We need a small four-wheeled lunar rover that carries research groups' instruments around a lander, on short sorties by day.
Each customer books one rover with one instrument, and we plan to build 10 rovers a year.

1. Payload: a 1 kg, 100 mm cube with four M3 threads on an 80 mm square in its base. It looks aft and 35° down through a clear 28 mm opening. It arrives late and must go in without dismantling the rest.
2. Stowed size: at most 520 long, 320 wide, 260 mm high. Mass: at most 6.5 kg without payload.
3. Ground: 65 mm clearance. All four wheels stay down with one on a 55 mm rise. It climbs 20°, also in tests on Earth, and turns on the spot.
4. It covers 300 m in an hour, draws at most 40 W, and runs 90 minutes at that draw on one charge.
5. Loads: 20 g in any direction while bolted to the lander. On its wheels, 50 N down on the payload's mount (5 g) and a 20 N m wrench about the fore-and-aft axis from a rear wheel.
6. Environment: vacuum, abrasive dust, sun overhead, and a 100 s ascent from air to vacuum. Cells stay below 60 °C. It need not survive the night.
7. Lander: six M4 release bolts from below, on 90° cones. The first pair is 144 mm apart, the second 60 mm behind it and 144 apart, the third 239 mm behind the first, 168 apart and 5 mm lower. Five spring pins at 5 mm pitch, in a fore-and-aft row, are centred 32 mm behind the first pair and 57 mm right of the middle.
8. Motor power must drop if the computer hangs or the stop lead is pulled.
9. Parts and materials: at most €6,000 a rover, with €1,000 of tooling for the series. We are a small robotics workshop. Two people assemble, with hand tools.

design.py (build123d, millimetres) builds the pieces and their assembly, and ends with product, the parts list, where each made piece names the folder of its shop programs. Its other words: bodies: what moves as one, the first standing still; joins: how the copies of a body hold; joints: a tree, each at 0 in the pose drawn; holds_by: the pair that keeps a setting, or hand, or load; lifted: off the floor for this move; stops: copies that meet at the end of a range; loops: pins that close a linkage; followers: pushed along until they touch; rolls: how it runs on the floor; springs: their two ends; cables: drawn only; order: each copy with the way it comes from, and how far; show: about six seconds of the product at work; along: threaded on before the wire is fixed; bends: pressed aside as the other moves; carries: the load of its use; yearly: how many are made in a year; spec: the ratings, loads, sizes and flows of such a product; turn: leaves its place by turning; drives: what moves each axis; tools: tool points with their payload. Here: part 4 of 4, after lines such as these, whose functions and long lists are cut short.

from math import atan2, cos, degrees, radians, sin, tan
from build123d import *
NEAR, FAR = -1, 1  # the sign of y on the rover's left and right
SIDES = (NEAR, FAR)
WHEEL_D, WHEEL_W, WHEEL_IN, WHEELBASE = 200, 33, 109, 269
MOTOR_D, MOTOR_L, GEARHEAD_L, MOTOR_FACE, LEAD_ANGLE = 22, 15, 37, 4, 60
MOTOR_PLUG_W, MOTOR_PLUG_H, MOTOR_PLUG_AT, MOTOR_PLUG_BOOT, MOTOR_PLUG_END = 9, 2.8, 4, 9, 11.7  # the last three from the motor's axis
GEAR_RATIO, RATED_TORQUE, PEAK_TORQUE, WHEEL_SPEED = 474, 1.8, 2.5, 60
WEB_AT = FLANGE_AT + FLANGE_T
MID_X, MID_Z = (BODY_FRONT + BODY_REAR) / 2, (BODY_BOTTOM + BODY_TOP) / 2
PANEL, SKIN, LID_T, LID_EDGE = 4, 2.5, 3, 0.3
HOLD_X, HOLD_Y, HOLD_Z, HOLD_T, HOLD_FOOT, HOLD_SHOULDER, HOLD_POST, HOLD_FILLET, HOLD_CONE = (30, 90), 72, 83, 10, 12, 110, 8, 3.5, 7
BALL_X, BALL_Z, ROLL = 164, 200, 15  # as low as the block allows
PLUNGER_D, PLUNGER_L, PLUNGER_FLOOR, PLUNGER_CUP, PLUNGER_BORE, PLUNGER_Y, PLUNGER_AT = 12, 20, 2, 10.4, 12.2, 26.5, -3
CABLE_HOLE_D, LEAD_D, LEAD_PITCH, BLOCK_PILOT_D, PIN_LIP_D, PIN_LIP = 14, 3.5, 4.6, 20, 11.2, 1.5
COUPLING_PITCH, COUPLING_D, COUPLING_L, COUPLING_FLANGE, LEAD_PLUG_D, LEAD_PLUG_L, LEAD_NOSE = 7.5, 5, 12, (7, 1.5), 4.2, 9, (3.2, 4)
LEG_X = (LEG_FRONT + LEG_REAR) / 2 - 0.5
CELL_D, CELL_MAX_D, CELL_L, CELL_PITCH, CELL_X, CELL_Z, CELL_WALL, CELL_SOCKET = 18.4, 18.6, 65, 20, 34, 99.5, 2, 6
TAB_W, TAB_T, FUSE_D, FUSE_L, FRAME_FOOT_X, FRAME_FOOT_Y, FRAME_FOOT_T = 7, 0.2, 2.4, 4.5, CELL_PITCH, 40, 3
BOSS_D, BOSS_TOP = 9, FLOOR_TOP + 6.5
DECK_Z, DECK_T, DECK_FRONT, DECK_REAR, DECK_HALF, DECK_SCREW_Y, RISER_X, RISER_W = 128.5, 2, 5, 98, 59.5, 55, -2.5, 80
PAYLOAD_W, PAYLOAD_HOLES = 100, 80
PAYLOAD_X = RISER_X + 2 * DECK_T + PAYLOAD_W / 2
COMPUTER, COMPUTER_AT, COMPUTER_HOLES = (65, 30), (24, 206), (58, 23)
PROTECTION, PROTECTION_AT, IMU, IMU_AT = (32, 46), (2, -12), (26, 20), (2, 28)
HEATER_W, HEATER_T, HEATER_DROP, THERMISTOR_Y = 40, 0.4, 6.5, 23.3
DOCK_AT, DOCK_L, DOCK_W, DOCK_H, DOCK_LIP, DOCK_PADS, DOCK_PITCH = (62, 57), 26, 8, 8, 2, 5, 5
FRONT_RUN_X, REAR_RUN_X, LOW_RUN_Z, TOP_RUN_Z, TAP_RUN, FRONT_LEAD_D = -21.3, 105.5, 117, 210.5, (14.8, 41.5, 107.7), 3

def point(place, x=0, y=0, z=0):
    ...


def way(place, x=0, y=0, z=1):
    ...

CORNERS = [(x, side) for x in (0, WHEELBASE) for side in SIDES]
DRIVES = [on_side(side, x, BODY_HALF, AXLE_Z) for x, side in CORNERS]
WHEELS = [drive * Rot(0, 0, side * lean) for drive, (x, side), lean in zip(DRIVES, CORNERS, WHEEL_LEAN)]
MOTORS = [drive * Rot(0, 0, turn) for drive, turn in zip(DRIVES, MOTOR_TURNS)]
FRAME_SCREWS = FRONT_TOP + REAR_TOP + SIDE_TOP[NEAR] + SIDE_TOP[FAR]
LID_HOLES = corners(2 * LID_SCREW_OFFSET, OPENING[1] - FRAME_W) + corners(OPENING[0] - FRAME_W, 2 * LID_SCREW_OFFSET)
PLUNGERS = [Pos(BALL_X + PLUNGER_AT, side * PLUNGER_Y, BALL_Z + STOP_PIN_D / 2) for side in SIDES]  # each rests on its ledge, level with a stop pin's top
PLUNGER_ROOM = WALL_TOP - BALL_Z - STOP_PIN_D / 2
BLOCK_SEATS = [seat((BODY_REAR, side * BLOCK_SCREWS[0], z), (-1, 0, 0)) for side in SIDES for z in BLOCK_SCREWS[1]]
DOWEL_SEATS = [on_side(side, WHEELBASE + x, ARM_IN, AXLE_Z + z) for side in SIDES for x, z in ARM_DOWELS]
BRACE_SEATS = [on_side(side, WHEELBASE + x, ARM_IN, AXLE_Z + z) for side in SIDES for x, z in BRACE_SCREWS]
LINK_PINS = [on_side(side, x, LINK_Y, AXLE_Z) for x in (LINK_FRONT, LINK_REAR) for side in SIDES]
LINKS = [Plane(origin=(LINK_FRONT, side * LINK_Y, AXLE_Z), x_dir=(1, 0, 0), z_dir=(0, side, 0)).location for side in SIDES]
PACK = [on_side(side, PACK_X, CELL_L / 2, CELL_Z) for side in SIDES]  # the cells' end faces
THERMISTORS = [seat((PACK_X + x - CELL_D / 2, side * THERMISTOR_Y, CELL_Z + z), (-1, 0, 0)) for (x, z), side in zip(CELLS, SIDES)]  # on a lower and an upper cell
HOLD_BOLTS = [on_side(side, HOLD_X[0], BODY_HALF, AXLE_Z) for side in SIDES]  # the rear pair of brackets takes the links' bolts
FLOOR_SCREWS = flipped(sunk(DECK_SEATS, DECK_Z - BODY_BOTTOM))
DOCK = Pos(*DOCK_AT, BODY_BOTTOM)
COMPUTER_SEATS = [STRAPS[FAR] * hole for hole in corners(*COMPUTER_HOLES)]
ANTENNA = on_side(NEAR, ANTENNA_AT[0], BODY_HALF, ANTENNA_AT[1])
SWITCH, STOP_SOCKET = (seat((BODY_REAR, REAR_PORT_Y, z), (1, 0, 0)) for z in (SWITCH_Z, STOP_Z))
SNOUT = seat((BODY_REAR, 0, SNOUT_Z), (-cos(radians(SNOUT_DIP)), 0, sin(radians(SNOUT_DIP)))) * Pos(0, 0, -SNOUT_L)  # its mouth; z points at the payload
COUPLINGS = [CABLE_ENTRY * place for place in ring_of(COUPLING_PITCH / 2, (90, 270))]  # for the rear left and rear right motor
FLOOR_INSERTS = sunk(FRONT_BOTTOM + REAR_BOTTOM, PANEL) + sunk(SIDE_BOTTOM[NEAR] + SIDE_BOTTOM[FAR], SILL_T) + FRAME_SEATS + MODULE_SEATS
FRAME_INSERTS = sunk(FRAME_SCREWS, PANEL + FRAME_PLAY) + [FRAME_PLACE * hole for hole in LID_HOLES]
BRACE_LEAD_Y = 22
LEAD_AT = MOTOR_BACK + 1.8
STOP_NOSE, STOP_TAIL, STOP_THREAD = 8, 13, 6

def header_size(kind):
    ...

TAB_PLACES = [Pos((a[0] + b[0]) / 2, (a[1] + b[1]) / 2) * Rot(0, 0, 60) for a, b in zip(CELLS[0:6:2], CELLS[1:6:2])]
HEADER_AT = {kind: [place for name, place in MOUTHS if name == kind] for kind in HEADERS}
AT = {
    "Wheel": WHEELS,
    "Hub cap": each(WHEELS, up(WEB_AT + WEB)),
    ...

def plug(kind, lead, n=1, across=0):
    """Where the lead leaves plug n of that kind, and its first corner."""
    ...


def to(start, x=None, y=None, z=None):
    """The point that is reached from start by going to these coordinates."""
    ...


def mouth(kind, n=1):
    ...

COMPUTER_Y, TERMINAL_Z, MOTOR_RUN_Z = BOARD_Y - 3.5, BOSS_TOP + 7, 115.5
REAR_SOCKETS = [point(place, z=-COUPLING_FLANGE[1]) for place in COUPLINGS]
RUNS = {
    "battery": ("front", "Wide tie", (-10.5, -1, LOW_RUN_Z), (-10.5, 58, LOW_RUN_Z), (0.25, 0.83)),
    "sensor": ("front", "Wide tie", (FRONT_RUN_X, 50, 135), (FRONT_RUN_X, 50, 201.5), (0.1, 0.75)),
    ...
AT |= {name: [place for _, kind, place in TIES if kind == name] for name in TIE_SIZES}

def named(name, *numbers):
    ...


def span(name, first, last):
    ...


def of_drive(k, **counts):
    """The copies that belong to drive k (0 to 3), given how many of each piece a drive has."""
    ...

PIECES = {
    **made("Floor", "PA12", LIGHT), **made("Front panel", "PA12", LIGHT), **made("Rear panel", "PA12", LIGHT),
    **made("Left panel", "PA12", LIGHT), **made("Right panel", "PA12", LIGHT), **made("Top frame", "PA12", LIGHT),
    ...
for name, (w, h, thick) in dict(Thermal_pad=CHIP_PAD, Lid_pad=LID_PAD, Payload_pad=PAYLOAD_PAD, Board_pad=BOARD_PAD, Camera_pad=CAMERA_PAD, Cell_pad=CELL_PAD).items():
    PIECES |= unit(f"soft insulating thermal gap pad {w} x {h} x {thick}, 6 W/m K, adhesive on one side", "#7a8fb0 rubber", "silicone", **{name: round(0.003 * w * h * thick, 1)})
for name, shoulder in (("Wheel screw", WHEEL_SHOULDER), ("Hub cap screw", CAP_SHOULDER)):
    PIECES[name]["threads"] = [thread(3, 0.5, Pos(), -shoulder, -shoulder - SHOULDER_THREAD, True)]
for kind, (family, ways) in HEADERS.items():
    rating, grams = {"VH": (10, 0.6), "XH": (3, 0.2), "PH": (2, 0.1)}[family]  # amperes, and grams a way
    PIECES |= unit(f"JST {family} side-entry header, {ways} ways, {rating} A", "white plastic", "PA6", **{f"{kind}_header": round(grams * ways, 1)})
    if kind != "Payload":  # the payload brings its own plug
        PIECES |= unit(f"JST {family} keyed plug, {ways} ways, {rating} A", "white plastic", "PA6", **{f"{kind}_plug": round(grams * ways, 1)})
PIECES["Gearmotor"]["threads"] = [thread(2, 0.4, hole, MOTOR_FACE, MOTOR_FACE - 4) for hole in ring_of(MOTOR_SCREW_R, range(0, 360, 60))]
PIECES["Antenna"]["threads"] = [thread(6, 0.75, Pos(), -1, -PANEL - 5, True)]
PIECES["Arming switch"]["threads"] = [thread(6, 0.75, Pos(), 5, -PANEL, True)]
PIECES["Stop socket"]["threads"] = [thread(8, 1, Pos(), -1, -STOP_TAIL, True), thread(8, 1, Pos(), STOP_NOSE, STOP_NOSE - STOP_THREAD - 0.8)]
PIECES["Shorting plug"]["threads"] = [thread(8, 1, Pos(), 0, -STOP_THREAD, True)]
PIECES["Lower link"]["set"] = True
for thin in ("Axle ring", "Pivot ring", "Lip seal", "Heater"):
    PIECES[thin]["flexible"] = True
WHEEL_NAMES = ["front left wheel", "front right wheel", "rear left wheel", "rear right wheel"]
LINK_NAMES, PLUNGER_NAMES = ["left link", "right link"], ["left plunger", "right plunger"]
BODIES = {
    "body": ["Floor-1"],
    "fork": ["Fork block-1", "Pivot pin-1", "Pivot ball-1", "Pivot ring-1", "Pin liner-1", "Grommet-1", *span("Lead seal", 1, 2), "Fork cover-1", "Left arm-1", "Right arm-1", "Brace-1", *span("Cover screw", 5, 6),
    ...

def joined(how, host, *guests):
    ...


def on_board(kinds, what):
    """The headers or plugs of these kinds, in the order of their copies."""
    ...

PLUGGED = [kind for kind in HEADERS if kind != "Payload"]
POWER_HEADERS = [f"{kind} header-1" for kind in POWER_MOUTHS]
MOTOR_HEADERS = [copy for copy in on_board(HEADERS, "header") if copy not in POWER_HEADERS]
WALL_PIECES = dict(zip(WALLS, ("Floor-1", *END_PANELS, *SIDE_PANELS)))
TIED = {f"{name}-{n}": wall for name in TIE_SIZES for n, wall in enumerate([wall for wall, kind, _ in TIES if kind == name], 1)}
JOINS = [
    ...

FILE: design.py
    ["End tab-1", "Cell-7", "weld"], ["End tab-2", "Cell-1", "weld"],
    *[[f"Tap fuse-{n}", f"Cell tab-{n}", "solder"] for n in range(1, 7)],
    *joined("glue", "Heat strap-1", "Thermal pad-1", "Board pad-2", "Lid pad-1"), *joined("glue", "Motor board strap-1", "Board pad-1", "Lid pad-2"),
    *joined("glue", "Payload deck-1", "Camera pad-1", "Cell pad-1", "Lid pad-3"), *joined("glue", "Lid-1", "Radiator film-1", "Payload pad-1"),
    *joined("glue", "Radiator film-1", *span("Screw patch", 1, len(LID_HOLES))),
    *[[tie, WALL_PIECES[wall], "tie"] for tie, wall in TIED.items()],
    *joined("solder", "Power board-1", *POWER_HEADERS), *joined("solder", "Motor board-1", *MOTOR_HEADERS),
    # The plugs hold by their detents and come out by hand; for flight each is staked with a spot of silicone
    *[[plug, header, "press"] for plug, header in zip(on_board(PLUGGED, "plug"), on_board(PLUGGED, "header"))],
    *[[f"Lead plug-{n}", f"Lead socket-{n}", "press"] for n in (1, 2)], *[[f"Motor plug-{n}", f"Gearmotor-{n}", "press"] for n in range(1, 5)],
]


def put(copy, source=(0, 0, 1), travel=60):
    return {"put": [copy] if isinstance(copy, str) else list(copy), "from": list(source), "travel": travel}


def driven(name, places, first=1, last=None, travel=20):
    """Screws, inserts and washers go in along their own axes; those that share a direction go in one step."""
    steps = {}
    for n in range(first, (last or len(places)) + 1):
        steps.setdefault(tuple(way(places[n - 1])), []).append(f"{name}-{n}")
    return [put(group, source, travel) for source, group in steps.items()]


def group(name, first, *steps):
    return {"group": name, "steps": [{"put": [first] if isinstance(first, str) else first}, *steps]}


def drive_steps(k):
    n, out, back = k + 1, way(DRIVES[k]), way(DRIVES[k], z=-1)
    rings = lambda m: named("Bearing inner ring", m) + named("Bearing outer ring", m)
    return [group(f"motor {n}", f"Motor plate-{n}", put([f"Gearmotor-{n}", f"Gearmotor shaft-{n}"], back), *driven("Motor screw", AT["Motor screw"], 3 * k + 1, 3 * n)),
            group(f"axle {n}", f"Axle-{n}", put(of_drive(k, Wheel_dowel=2), out, 20)),
            group(f"drive {n}", f"Bearing housing-{n}", put(f"Lip seal-{n}", back), put(rings(2 * n), back), put(f"Felt ring-{n}", out), put(f"@axle {n}", out),
                  put(f"Bearing spacer-{n}", back), put(f"Wave spring-{n}", back), put(rings(2 * n - 1), back), put(f"Axle ring-{n}", back), put(f"@motor {n}", back),
                  *driven("Housing screw", AT["Housing screw"], 3 * k + 1, 3 * n))]


def link_steps(k):
    out, back = way(LINKS[k]), way(LINKS[k], z=-1)
    return group(LINK_NAMES[k], f"Lower link-{k + 1}", *[put([f"Link race-{n}", f"Link ball-{n}"], out, 20) for n in (k + 1, k + 3)],
                 put(named("Link wiper", 2 * k + 1, 2 * k + 5), out, 20), put(named("Link wiper", 2 * k + 2, 2 * k + 6), back, 20), put(f"Link cap-{k + 1}", out, 20),
                 *driven("Link cap screw", AT["Link cap screw"], 2 * k + 1, 2 * k + 2))


def motor_plug_in(k):
    return put(f"Motor plug-{k + 1}", way(MOTORS[k], 1, 0, 0), 12)


def side_steps(k, *more):
    """A side panel is fitted out on the bench, with its drive."""
    name, out, back = ("Left", "Right")[k], way(DRIVES[k]), way(DRIVES[k], z=-1)
    return group(f"{name.lower()} side", f"{name} panel-1", *driven("Side insert", AT["Side insert"], 12 * k + 1, 12 * k + 12), put(of_drive(k, Limiter=3, Bracket_limiter=1, Link_anchor=1), out, 20),
                 put(f"{name} blanket-1", back, 30), put(f"@drive {k + 1}", out, 80),
                 *[step for part in ("Front drive washer", "Front drive screw") for step in driven(part, AT[part], 3 * k + 1, 3 * k + 3)], motor_plug_in(k), *more)


def leg_steps(k):
    """Bracket and barrel go over the bare motor; only then is its lead plugged in, and the arm closes over it."""
    name, out, back = ("left", "right")[k], way(DRIVES[k]), way(DRIVES[k], z=-1)
    return [group(f"{name} arm", f"{name.capitalize()} arm-1", put(f"Lead seal-{k + 1}", out, 10)),
            group(f"{name} leg", f"@drive {k + 3}", put(f"Link bracket-{k + 1}", back), put(f"Motor barrel-{k + 1}", back), motor_plug_in(k + 2), put(f"@{name} arm", back, 30),
                  *driven("Rear drive screw", AT["Rear drive screw"], 2 * k + 1, 2 * k + 2, 70))]


def plug_in(copy, kind, socket):
    """Down through the open top, across to the wall, round the hold-down bracket where that is in the way, and into the socket."""
    deep, wide, _ = header_size(kind)
    beside, upright = socket.position.X - HOLD_X[0], way(socket, 1, 0, 0)[2]
    aside = [[HOLD_T / 2 * beside / abs(beside), 0, 0]] if upright and abs(beside) < (HOLD_T + wide) / 2 else []
    return {"put": [copy], "path": [way(socket, deep - 0.5, 0, 0), *aside, way(socket, z=9), [0, 0, 22 if upright else 1], way(socket, z=17), [0, 0, 115]]}


LEFT, RIGHT, AHEAD, ASTERN = (0, -1, 0), (0, 1, 0), (-1, 0, 0), (1, 0, 0)
ORDER = [
    {"put": ["Floor-1"]}, *driven("Floor insert", FLOOR_INSERTS), put("Dock contacts-1"), put("Floor blanket-1"), put(span("Hold-down bracket", 1, 4)), *driven("Floor screw", FLOOR_SCREWS),
    *[group(f"cell {n + 1}", f"Cell-{n + 1}", put(f"Cell insulator-{n + 1}", way(place), 10)) for n, place in enumerate(AT["Cell"])],
    group("battery", "Cell frame-1", *[put(f"@cell {n}", RIGHT, 80) for n in range(1, 8)], put("Cell frame-2", RIGHT, 20), put(span("Cell tab", 1, 3) + ["End tab-1"], LEFT, 20),
          put(span("Cell tab", 4, 6) + ["End tab-2"], RIGHT, 20), *driven("Tap fuse", AT["Tap fuse"]), {"put": ["Heater-1"], "in_place": "wound"}, put(span("Thermistor", 1, 2), AHEAD, 20)),
    put("@battery"), put(["Protection board-1", "Inertial sensor-1"]), *driven("Inner screw", AT["Inner screw"], 1, 8),
    *[step for k in range(4) for step in drive_steps(k)],
    group("power board", "Power board-1", put(POWER_HEADERS, LEFT, 20)), group("motor board", "Motor board-1", put(MOTOR_HEADERS, RIGHT, 20)),
    side_steps(0, put("Vent plug-1", LEFT, 20), put("Antenna-1", LEFT, 20), put("Bush nut-1", RIGHT, 20), *driven("Strap insert", AT["Strap insert"], 1, 4), put("Motor board strap-1", RIGHT),
               *driven("Strap screw", AT["Strap screw"], 1, 4), put("Board pad-1", RIGHT, 30), put("Lid pad-2"), put("@motor board", RIGHT), *driven("Inner screw", AT["Inner screw"], 13, 16)),
    side_steps(1, *driven("Computer insert", COMPUTER_SEATS), *driven("Strap insert", AT["Strap insert"], 5), put("Heat strap-1", LEFT), *driven("Strap screw", AT["Strap screw"], 5),
               put(["Thermal pad-1", "Board pad-2"], LEFT, 30), put("Lid pad-1"), *driven("Computer spacer", COMPUTER_SEATS, travel=30), put("Computer-1", LEFT),
               *driven("Computer screw", COMPUTER_SEATS, travel=30), put("@power board", LEFT), *driven("Inner screw", AT["Inner screw"], 17, 20)),
    put("@left side", LEFT), put("@right side", RIGHT), *driven("Bracket washer", HOLD_BOLTS, travel=50), *driven("Bracket bolt", HOLD_BOLTS, travel=50), *driven("Sill screw", AT["Sill screw"]),
    group("pivot", "Pivot pin-1", put("Pin liner-1", ASTERN, 40), put("Pivot wiper-1", AHEAD, 30), put("Stop plate-1", AHEAD, 30), put(["Pivot race-1", "Pivot ball-1"], AHEAD, 30),
          put("Pivot ring-1", AHEAD, 20)),
    group("pivot block", "Pivot block-1", put("@pivot", ASTERN, 40), *driven("Stop plate screw", AT["Stop plate screw"]), put(span("Slot wiper", 1, 2), ASTERN, 20),
          put(span("Lead socket", 1, 2), AHEAD, 20)),
    group("rear wall", "Rear panel-1", put(span("Limiter", 7, 10), ASTERN, 20), put("Payload window-1", way(SNOUT), 45), put("Vent filter-1", AHEAD, 20), put("Rear blanket-1", AHEAD, 20),
          put("@pivot block", ASTERN, 20), *driven("Block washer", BLOCK_SEATS), *driven("Block screw", BLOCK_SEATS), put("Arming switch-1", AHEAD, 30), put(["Bush nut-2", "Stop socket-1"], ASTERN, 20),
          put("Socket nut-1", AHEAD, 20), put("Shorting plug-1", ASTERN, 20)),
    put("@rear wall", ASTERN), *driven("Panel screw", AT["Panel screw"], 13, 24),
    group("camera", "Camera bracket-1", *driven("Camera insert", AT["Camera insert"]), put("Camera-1", ASTERN, 30), *driven("Camera screw", AT["Camera screw"])),
    group("front wall", "Front panel-1", *driven("Port insert", AT["Port insert"]), put("Front blanket-1", ASTERN, 30), put("Camera hood-1", ASTERN, 30), put("Window gasket-1", ASTERN, 30),
          put("Window-1", ASTERN, 30), put("Window gasket-2", ASTERN, 30), put("@camera", ASTERN, 30), *driven("Port screw", AT["Port screw"])),
    put("@front wall", AHEAD), *driven("Panel screw", AT["Panel screw"], 1, 12),
    *[plug_in(f"{kind} plug-{n + 1}", kind, place) for kind in PLUGGED for n, place in enumerate(HEADER_AT[kind])],
    {"put": list(TIED), "in_place": "tied"},
    group("top frame", "Top frame-1", *driven("Frame insert", FRAME_INSERTS)), put("@top frame"), *driven("Frame screw", FRAME_SCREWS), put("Lid gasket-1"),
    *leg_steps(0), *leg_steps(1), group("brace", "Brace-1", *driven("Brace insert", BRACE_SEATS)),
    group("fork", "Fork block-1", *driven("Arm dowel", DOWEL_SEATS), put(span("Stop pin", 1, 2), AHEAD, 30), put("@left leg", LEFT), *driven("Arm screw", AT["Arm screw"], 1, 4),
          put("@brace", RIGHT), *driven("Arm screw", AT["Arm screw"], 9, 12), put("@right leg", RIGHT), *driven("Arm screw", AT["Arm screw"], 5, 8),
          *driven("Arm screw", AT["Arm screw"], 13, 16), put("Fork cover-1"), *driven("Cover screw", AT["Cover screw"], 5, 6)),
    put("@fork", ASTERN, 30), *driven("Pin screw", AT["Pin screw"], travel=30), put("Grommet-1", ASTERN, 20),
    *[{"put": [f"Lead plug-{n}"], "path": [[LEAD_NOSE[1] + 1, 0, 0], [0, 0, 40]]} for n in (2, 1)],
    *driven("Link sleeve", AT["Link sleeve"]), link_steps(0), link_steps(1), put("@left link", LEFT), put("@right link", RIGHT),
    *driven("Link shim", AT["Link shim"]), *driven("Link bolt", AT["Link bolt"], travel=40), *driven("Link washer", AT["Link washer"], travel=13), *driven("Link nut", AT["Link nut"], travel=12),
    group("deck", "Payload deck-1", put("Camera pad-1", AHEAD, 20), put("Cell pad-1", (0, 0, -1), 20), put("Lid pad-3")), {"put": ["@deck"], "path": [[1.5, 0, 0], [0, 0, 115]]},
    *driven("Inner screw", AT["Inner screw"], 9, 12, 115),
    put(span("Plunger", 1, 2)), put(span("Centring spring", 1, 2)), put("Pivot cover-1"), *driven("Cover screw", AT["Cover screw"], 1, 4),
    group("lid", "Lid-1", put("Radiator film-1"), put("Payload pad-1", (0, 0, -1), 20)), put("@lid"), *driven("Lid screw", AT["Lid screw"]), put(span("Screw patch", 1, len(LID_HOLES))),
    *driven("Wheel", WHEELS, travel=60), *[step for name in ("Wheel washer", "Wheel screw", "Hub cap", "Hub cap washer", "Hub cap screw") for step in driven(name, AT[name], travel=30)],
]


def cable(d, colour, *corners, fork_from=None):
    """A lead through these corners, each rounded to a little over three diameters. Behind fork_from it lies on the fork."""
    points = [Vector(*corner) for corner in corners]
    ways = [(b - a).normalized() for a, b in zip(points, points[1:])]
    through = [(points[0], ways[0])]
    for corner, before, after in zip(points[1:], ways, ways[1:]):
        back = 3.05 * d * tan(radians(before.get_angle(after)) / 2)
        through += [(corner - before * back, before), (corner + after * back, after)] if back > 0.1 else [(corner, before)]
    through.append((points[-1], ways[-1]))
    return {"d": d, "finish": f"{colour} plastic",
            "through": [["fork" if fork_from and at.X > fork_from else "body", [round(v, 2) for v in at], [round(v, 3) for v in heading]] for at, heading in through]}


def run(name, x=0, y=0, z=0):
    """Both ends of a run, for the lead that lies so far off its middle."""
    return [[end[0] + x, end[1] + y, end[2] + z] for end in RUNS[name][2:4]]


def motor_lead(k, reach):
    return [point(MOTORS[k], radius, 0, LEAD_AT) for radius in (MOTOR_PLUG_END, reach)]


def rear_lead(k):
    """From the motor up the leg's groove and window, through the brace, and forward through the hollow pin to its plug."""
    side, x = CORNERS[k][1], WHEELBASE + LEG_X
    z, end = BALL_Z - side * LEAD_PITCH / 2, point(COUPLINGS[k - 2], z=COUPLING_L + LEAD_PLUG_L)
    lead = motor_lead(k, LEG_X / cos(radians(LEAD_ANGLE)))
    return [*lead, (x, lead[0][1], 153), (x, side * BRACE_LEAD_Y, 174), (x, side * BRACE_LEAD_Y, 208), (262, side * BRACE_LEAD_Y, 208), (214, 0, z),
            (BALL_X + 4, 0, z), (151, 0, z), (end[0] + 2, 0, end[2]), end]


def balance_lead(side, k):
    """From the fuse on a tab, the front one first, along the tied run to the protection board."""
    start = point(PACK[SIDES.index(side)] * TAB_PLACES[k if side == NEAR else 2 - k], z=TAB_T + FUSE_L)
    corner = to(run(("taps", side), 1.1 * (1 - k), side * 1.1 * (k - 1))[1], z=start[2])
    above = to(corner, y=PROTECTION_AT[1] + side * (1 + 1.5 * k))
    return cable(1, "white", start, to(start, y=corner[1]), corner, above, to(above, z=TERMINAL_Z))


def thermal_lead(colour, across, x, z, *start):
    """From the pack along the tied run, where it lies at x, z from the middle, and up into its way of the thermal plug."""
    return cable(0.8, colour, *start, *run("thermal", x, 0, z), *plug("Thermal", 16, across=across)[::-1])


def sensor_lead(colour, d):
    start, (low, high) = (IMU_AT[0], IMU_AT[1] + 6.5 + d, BOSS_TOP + 5.5), run("sensor", y=d)
    bend, high = to(start, z=106 - d), to(high, z=high[2] - d)
    return cable(1.6, colour, start, bend, to(bend, x=FRONT_RUN_X), low, high, to(high, y=COMPUTER_Y), to(high, x=-8, y=COMPUTER_Y))


HEATER_X, COMPUTER_EDGE = CELL_X - CELL_D / 2 - HEATER_T, COMPUTER_AT[1] - COMPUTER[1] / 2
PLUS_RUN, MINUS_RUN = run(("taps", NEAR), z=-0.9), run("taps across", z=-0.9)
# Rails
#   25.2 V (21 to 29.4), 3 A fused: seven 3.35 Ah cells in series > protection board > battery lead > fuse > arming switch > power board
#   Charge, 29.4 V 1 A, from the lander or the bench stand: dock contacts > dock lead > 1.5 A fuse > blocking diode > the pack's side of the switch. The pads are dead off the dock
#   Motor bus, 25.2 V, 1.5 A: P-channel switch on the power board > bus lead > motor board. A latch holds that switch on. A missed heartbeat, the stop
#     button or an empty stop socket clears it, whatever the computer does, and it stays off until the computer starts it anew
#   5 V, 1.5 A: step-down converter on the power board > computer lead > computer > camera, and through a 0.5 A fuse to the payload header. The dock's fifth
#     contact holds the converter off, so the rover is armed before launch, sleeps on the lander's current, and starts as it is released
#   3.3 V, always on: watchdog, latch and the timer that restarts a silent computer. The motor board and the computer make their own
# Loads
#   Each of the four wheel motors (0.3 A at peak torque) and its three Hall sensors: one DRV8313 bridge (1.75 A) and one eight-core lead
#   The motor board's controller commutates the bridges and counts the Hall edges: control lead to the computer
#   Battery heater (0.33 A, 0.75 A fuse): its own thermostat, also asleep.  Thermistors: one to the protection board, one to the power board
#   The power board's ADS1115 reads that thermistor and the pack's voltage, for the computer: I2C in the computer lead
#   Balancer: six leads, each behind a 1 A fuse at its tab
#   Camera, inertial sensor and antenna: their leads to the computer.  Payload header: 5 V and a serial line from the computer
CABLES = [
    cable(FRONT_LEAD_D, "black", *motor_lead(0, 23), *plug("Drive", 11.3)[::-1]),  # front left motor
    cable(FRONT_LEAD_D, "black", *motor_lead(1, 22.5), *run("front right"), *run("front right plug"), mouth("Drive", 2)),  # front right motor
    *[cable(LEAD_D, "black", *rear_lead(k), fork_from=BALL_X) for k in (2, 3)],  # rear motors
    cable(LEAD_D, "black", REAR_SOCKETS[0], *run("rear left"), mouth("Drive", 3)),  # rear left motor, inside the body
    cable(LEAD_D, "black", REAR_SOCKETS[1], to(REAR_SOCKETS[1], x=REAR_RUN_X), *run("rear right"), mouth("Drive", 4)),  # rear right
    cable(3, "red", to(run("battery")[0], z=TERMINAL_Z), *run("battery"), to(mouth("Supply"), z=LOW_RUN_Z), mouth("Supply")),  # battery lead, two cores
    cable(3, "red", mouth("Bus"), *run("bus right"), *run("bus left"), mouth("Bus", 2)),  # motor bus, two cores
    cable(2.5, "red", point(DOCK, z=DOCK_H), point(DOCK, z=DOCK_H + 10), *plug("Dock", 12)[::-1]),  # dock lead, five cores
    *[thermal_lead(colour, 3.75 * d, 0.45 * d, -0.45, (HEATER_X, 19 + 0.5 * d, CELL_Z), (20.5 + 0.45 * d, 19 + 0.5 * d, CELL_Z), (20.5 + 0.45 * d, 42, CELL_Z))
      for colour, d in (("orange", -1), ("black", 1))],  # heater
    *[thermal_lead("white", 1.25 * d, 0.45 * d, 0.45, point(THERMISTORS[1], d, 0, 2), point(THERMISTORS[1], d, 0, 9 - d), (22 + 0.6 * d, 44, 113))
      for d in (-1, 1)],  # the computer's thermistor
    cable(1.6, "red", point(AT["End tab"][0], z=TAB_T), point(AT["End tab"][0], z=9), *PLUS_RUN, to(PLUS_RUN[1], y=-20), to(PLUS_RUN[1], y=-20, z=TERMINAL_Z)),  # pack plus
    cable(1.6, "black", point(AT["End tab"][1], z=TAB_T), point(AT["End tab"][1], z=5.5), to(MINUS_RUN[0], y=38), MINUS_RUN[1], to(MINUS_RUN[1], z=TERMINAL_Z)),  # pack minus
    *[balance_lead(side, k) for side in SIDES for k in range(3)],
    *[cable(0.8, "white", point(THERMISTORS[0], d, -2, 1), point(THERMISTORS[0], d, -6.5, 1), (16.5, d - 20, 106), (16.5, d - 20, TERMINAL_Z)) for d in (-1, 1)],  # the protection's thermistor
    cable(2, "red", point(SWITCH, z=-PANEL - 14), point(SWITCH, z=-PANEL - 19), *plug("Arming", 5)[::-1]),  # arming switch, two cores
    cable(2, "yellow", point(STOP_SOCKET, z=-STOP_TAIL), point(STOP_SOCKET, z=-20), *plug("Loop", 6)[::-1]),  # stop loop, two cores
    cable(2.5, "grey", mouth("Computer"), *run("computer"), to(run("computer")[1], x=6), to(run("computer")[1], x=6, z=COMPUTER_EDGE)),  # computer lead
    cable(2.5, "grey", to(run("computer")[1], x=24, z=COMPUTER_EDGE), to(run("computer")[1], x=24), (-16, 59, 183.3), (-16, 37, 203), *run("control"), mouth("Control")),  # control lead
    cable(2, "grey", (-4.6, 13, MID_Z), to(run("camera")[0], x=-4.6), *run("camera"), to(run("camera")[1], y=COMPUTER_Y), (-8, COMPUTER_Y, TOP_RUN_Z)),  # camera
    sensor_lead("red", -0.9), sensor_lead("grey", 0.9),  # inertial sensor: a supply pair and a data pair
    cable(1.4, "black", point(ANTENNA, z=-PANEL - 5), point(ANTENNA, z=-16), run("antenna")[0], *run("antenna right")),  # antenna, coaxial
]

product = {
    "name": "Jaguar 1 lunar rover",
    "yearly": 10,
    "pieces": PIECES,
    "bodies": BODIES,
    "joins": JOINS,
    "joints": [
        {"name": "fork", "type": "ball", "on": "body", "moves": "fork", "at": [BALL_X, 0, BALL_Z], "axis": [1, 0, 0],
         "range": {"turn": [-ROLL, ROLL], "tilt": [-3, 3], "lean": [-3, 3]}, "holds_by": "load", "lifted": True},  # uneven ground rocks it, with all wheels down
        *[{"name": name, "type": "ball", "on": "body", "moves": name, "at": point(LINK_PINS[k]), "axis": [1, 0, 0], "range": [-15, 15]} for k, name in enumerate(LINK_NAMES)],
        *[{"name": name, "type": "hinge", "on": "body" if k < 2 else "fork", "moves": name, "at": point(DRIVES[k], z=WEB_AT), "axis": [0, -1, 0]} for k, name in enumerate(WHEEL_NAMES)],
        *[{"name": name, "type": "slide", "on": "body", "moves": name, "at": point(place), "axis": [0, 0, 1], "range": [0, PLUNGER_ROOM - PLUNGER_L]} for name, place in zip(PLUNGER_NAMES, PLUNGERS)],
    ],
    "followers": [{"joint": name, "between": [f"Plunger-{k + 1}", f"Stop pin-{k + 1}"], "toward": -1} for k, name in enumerate(PLUNGER_NAMES)],
    "bends": [[wiper, "Fork block-1"] for wiper in span("Slot wiper", 1, 2)],  # the foam gives as the block sweeps over it
    "springs": [{"copy": f"Centring spring-{k + 1}", "from": [name, point(PLUNGERS[k], z=PLUNGER_FLOOR)], "to": ["body", point(PLUNGERS[k], z=PLUNGER_ROOM)]} for k, name in enumerate(PLUNGER_NAMES)],
    "loops": [{"between": [name, "fork"], "type": "ball", "at": point(LINK_PINS[k + 2]), "axis": [0, 1, 0]} for k, name in enumerate(LINK_NAMES)],
    "stops": [{"joint": "fork.turn", "at": end, "between": ["Stop pin-1", "Stop plate-1"]} for end in (-ROLL, ROLL)]
    + [{"joint": name, "at": end, "between": [f"Plunger-{k + 1}", stop]} for k, name in enumerate(PLUNGER_NAMES) for end, stop in ((0, "Pivot block-1"), (PLUNGER_ROOM - PLUNGER_L, "Pivot cover-1"))],
    "drives": [{"joint": name, "by": [f"Gearmotor-{k + 1}", f"Gearmotor shaft-{k + 1}"], "rated": RATED_TORQUE, "peak": PEAK_TORQUE, "speed": WHEEL_SPEED} for k, name in enumerate(WHEEL_NAMES)],
    "rolls": {"along": [-1, 0, 0], "wheels": [[name, f"Wheel-{k + 1}"] for k, name in enumerate(WHEEL_NAMES)]},
    "tools": [{"on": "Payload deck-1", "at": [PAYLOAD_X, 0, DECK_Z + DECK_T + PAYLOAD_W / 2], "payload_kg": 1}],
    "carries": [{"on": ["Payload deck-1"], "newtons": 10}],
    "cables": CABLES,
    "order": ORDER,
    "show": [{"move": {"roll": roll, "fork.turn": turn}, "seconds": 1.6} for roll, turn in ((160, 0), (320, 12), (160, -12), (0, 0))],
    "spec": {"grams": 5000, "volts": 25.2, "watts": 40, "hot": {"Heater-1": 40},
             "loads": [{"joint": "fork.turn", "newton_metres": 20}, {"on": "Payload deck-1", "newtons": 50, "way": [0, 0, -1]}]},  # the fork wrenched about its roll axis by a wheel; the payload at 5 g
}
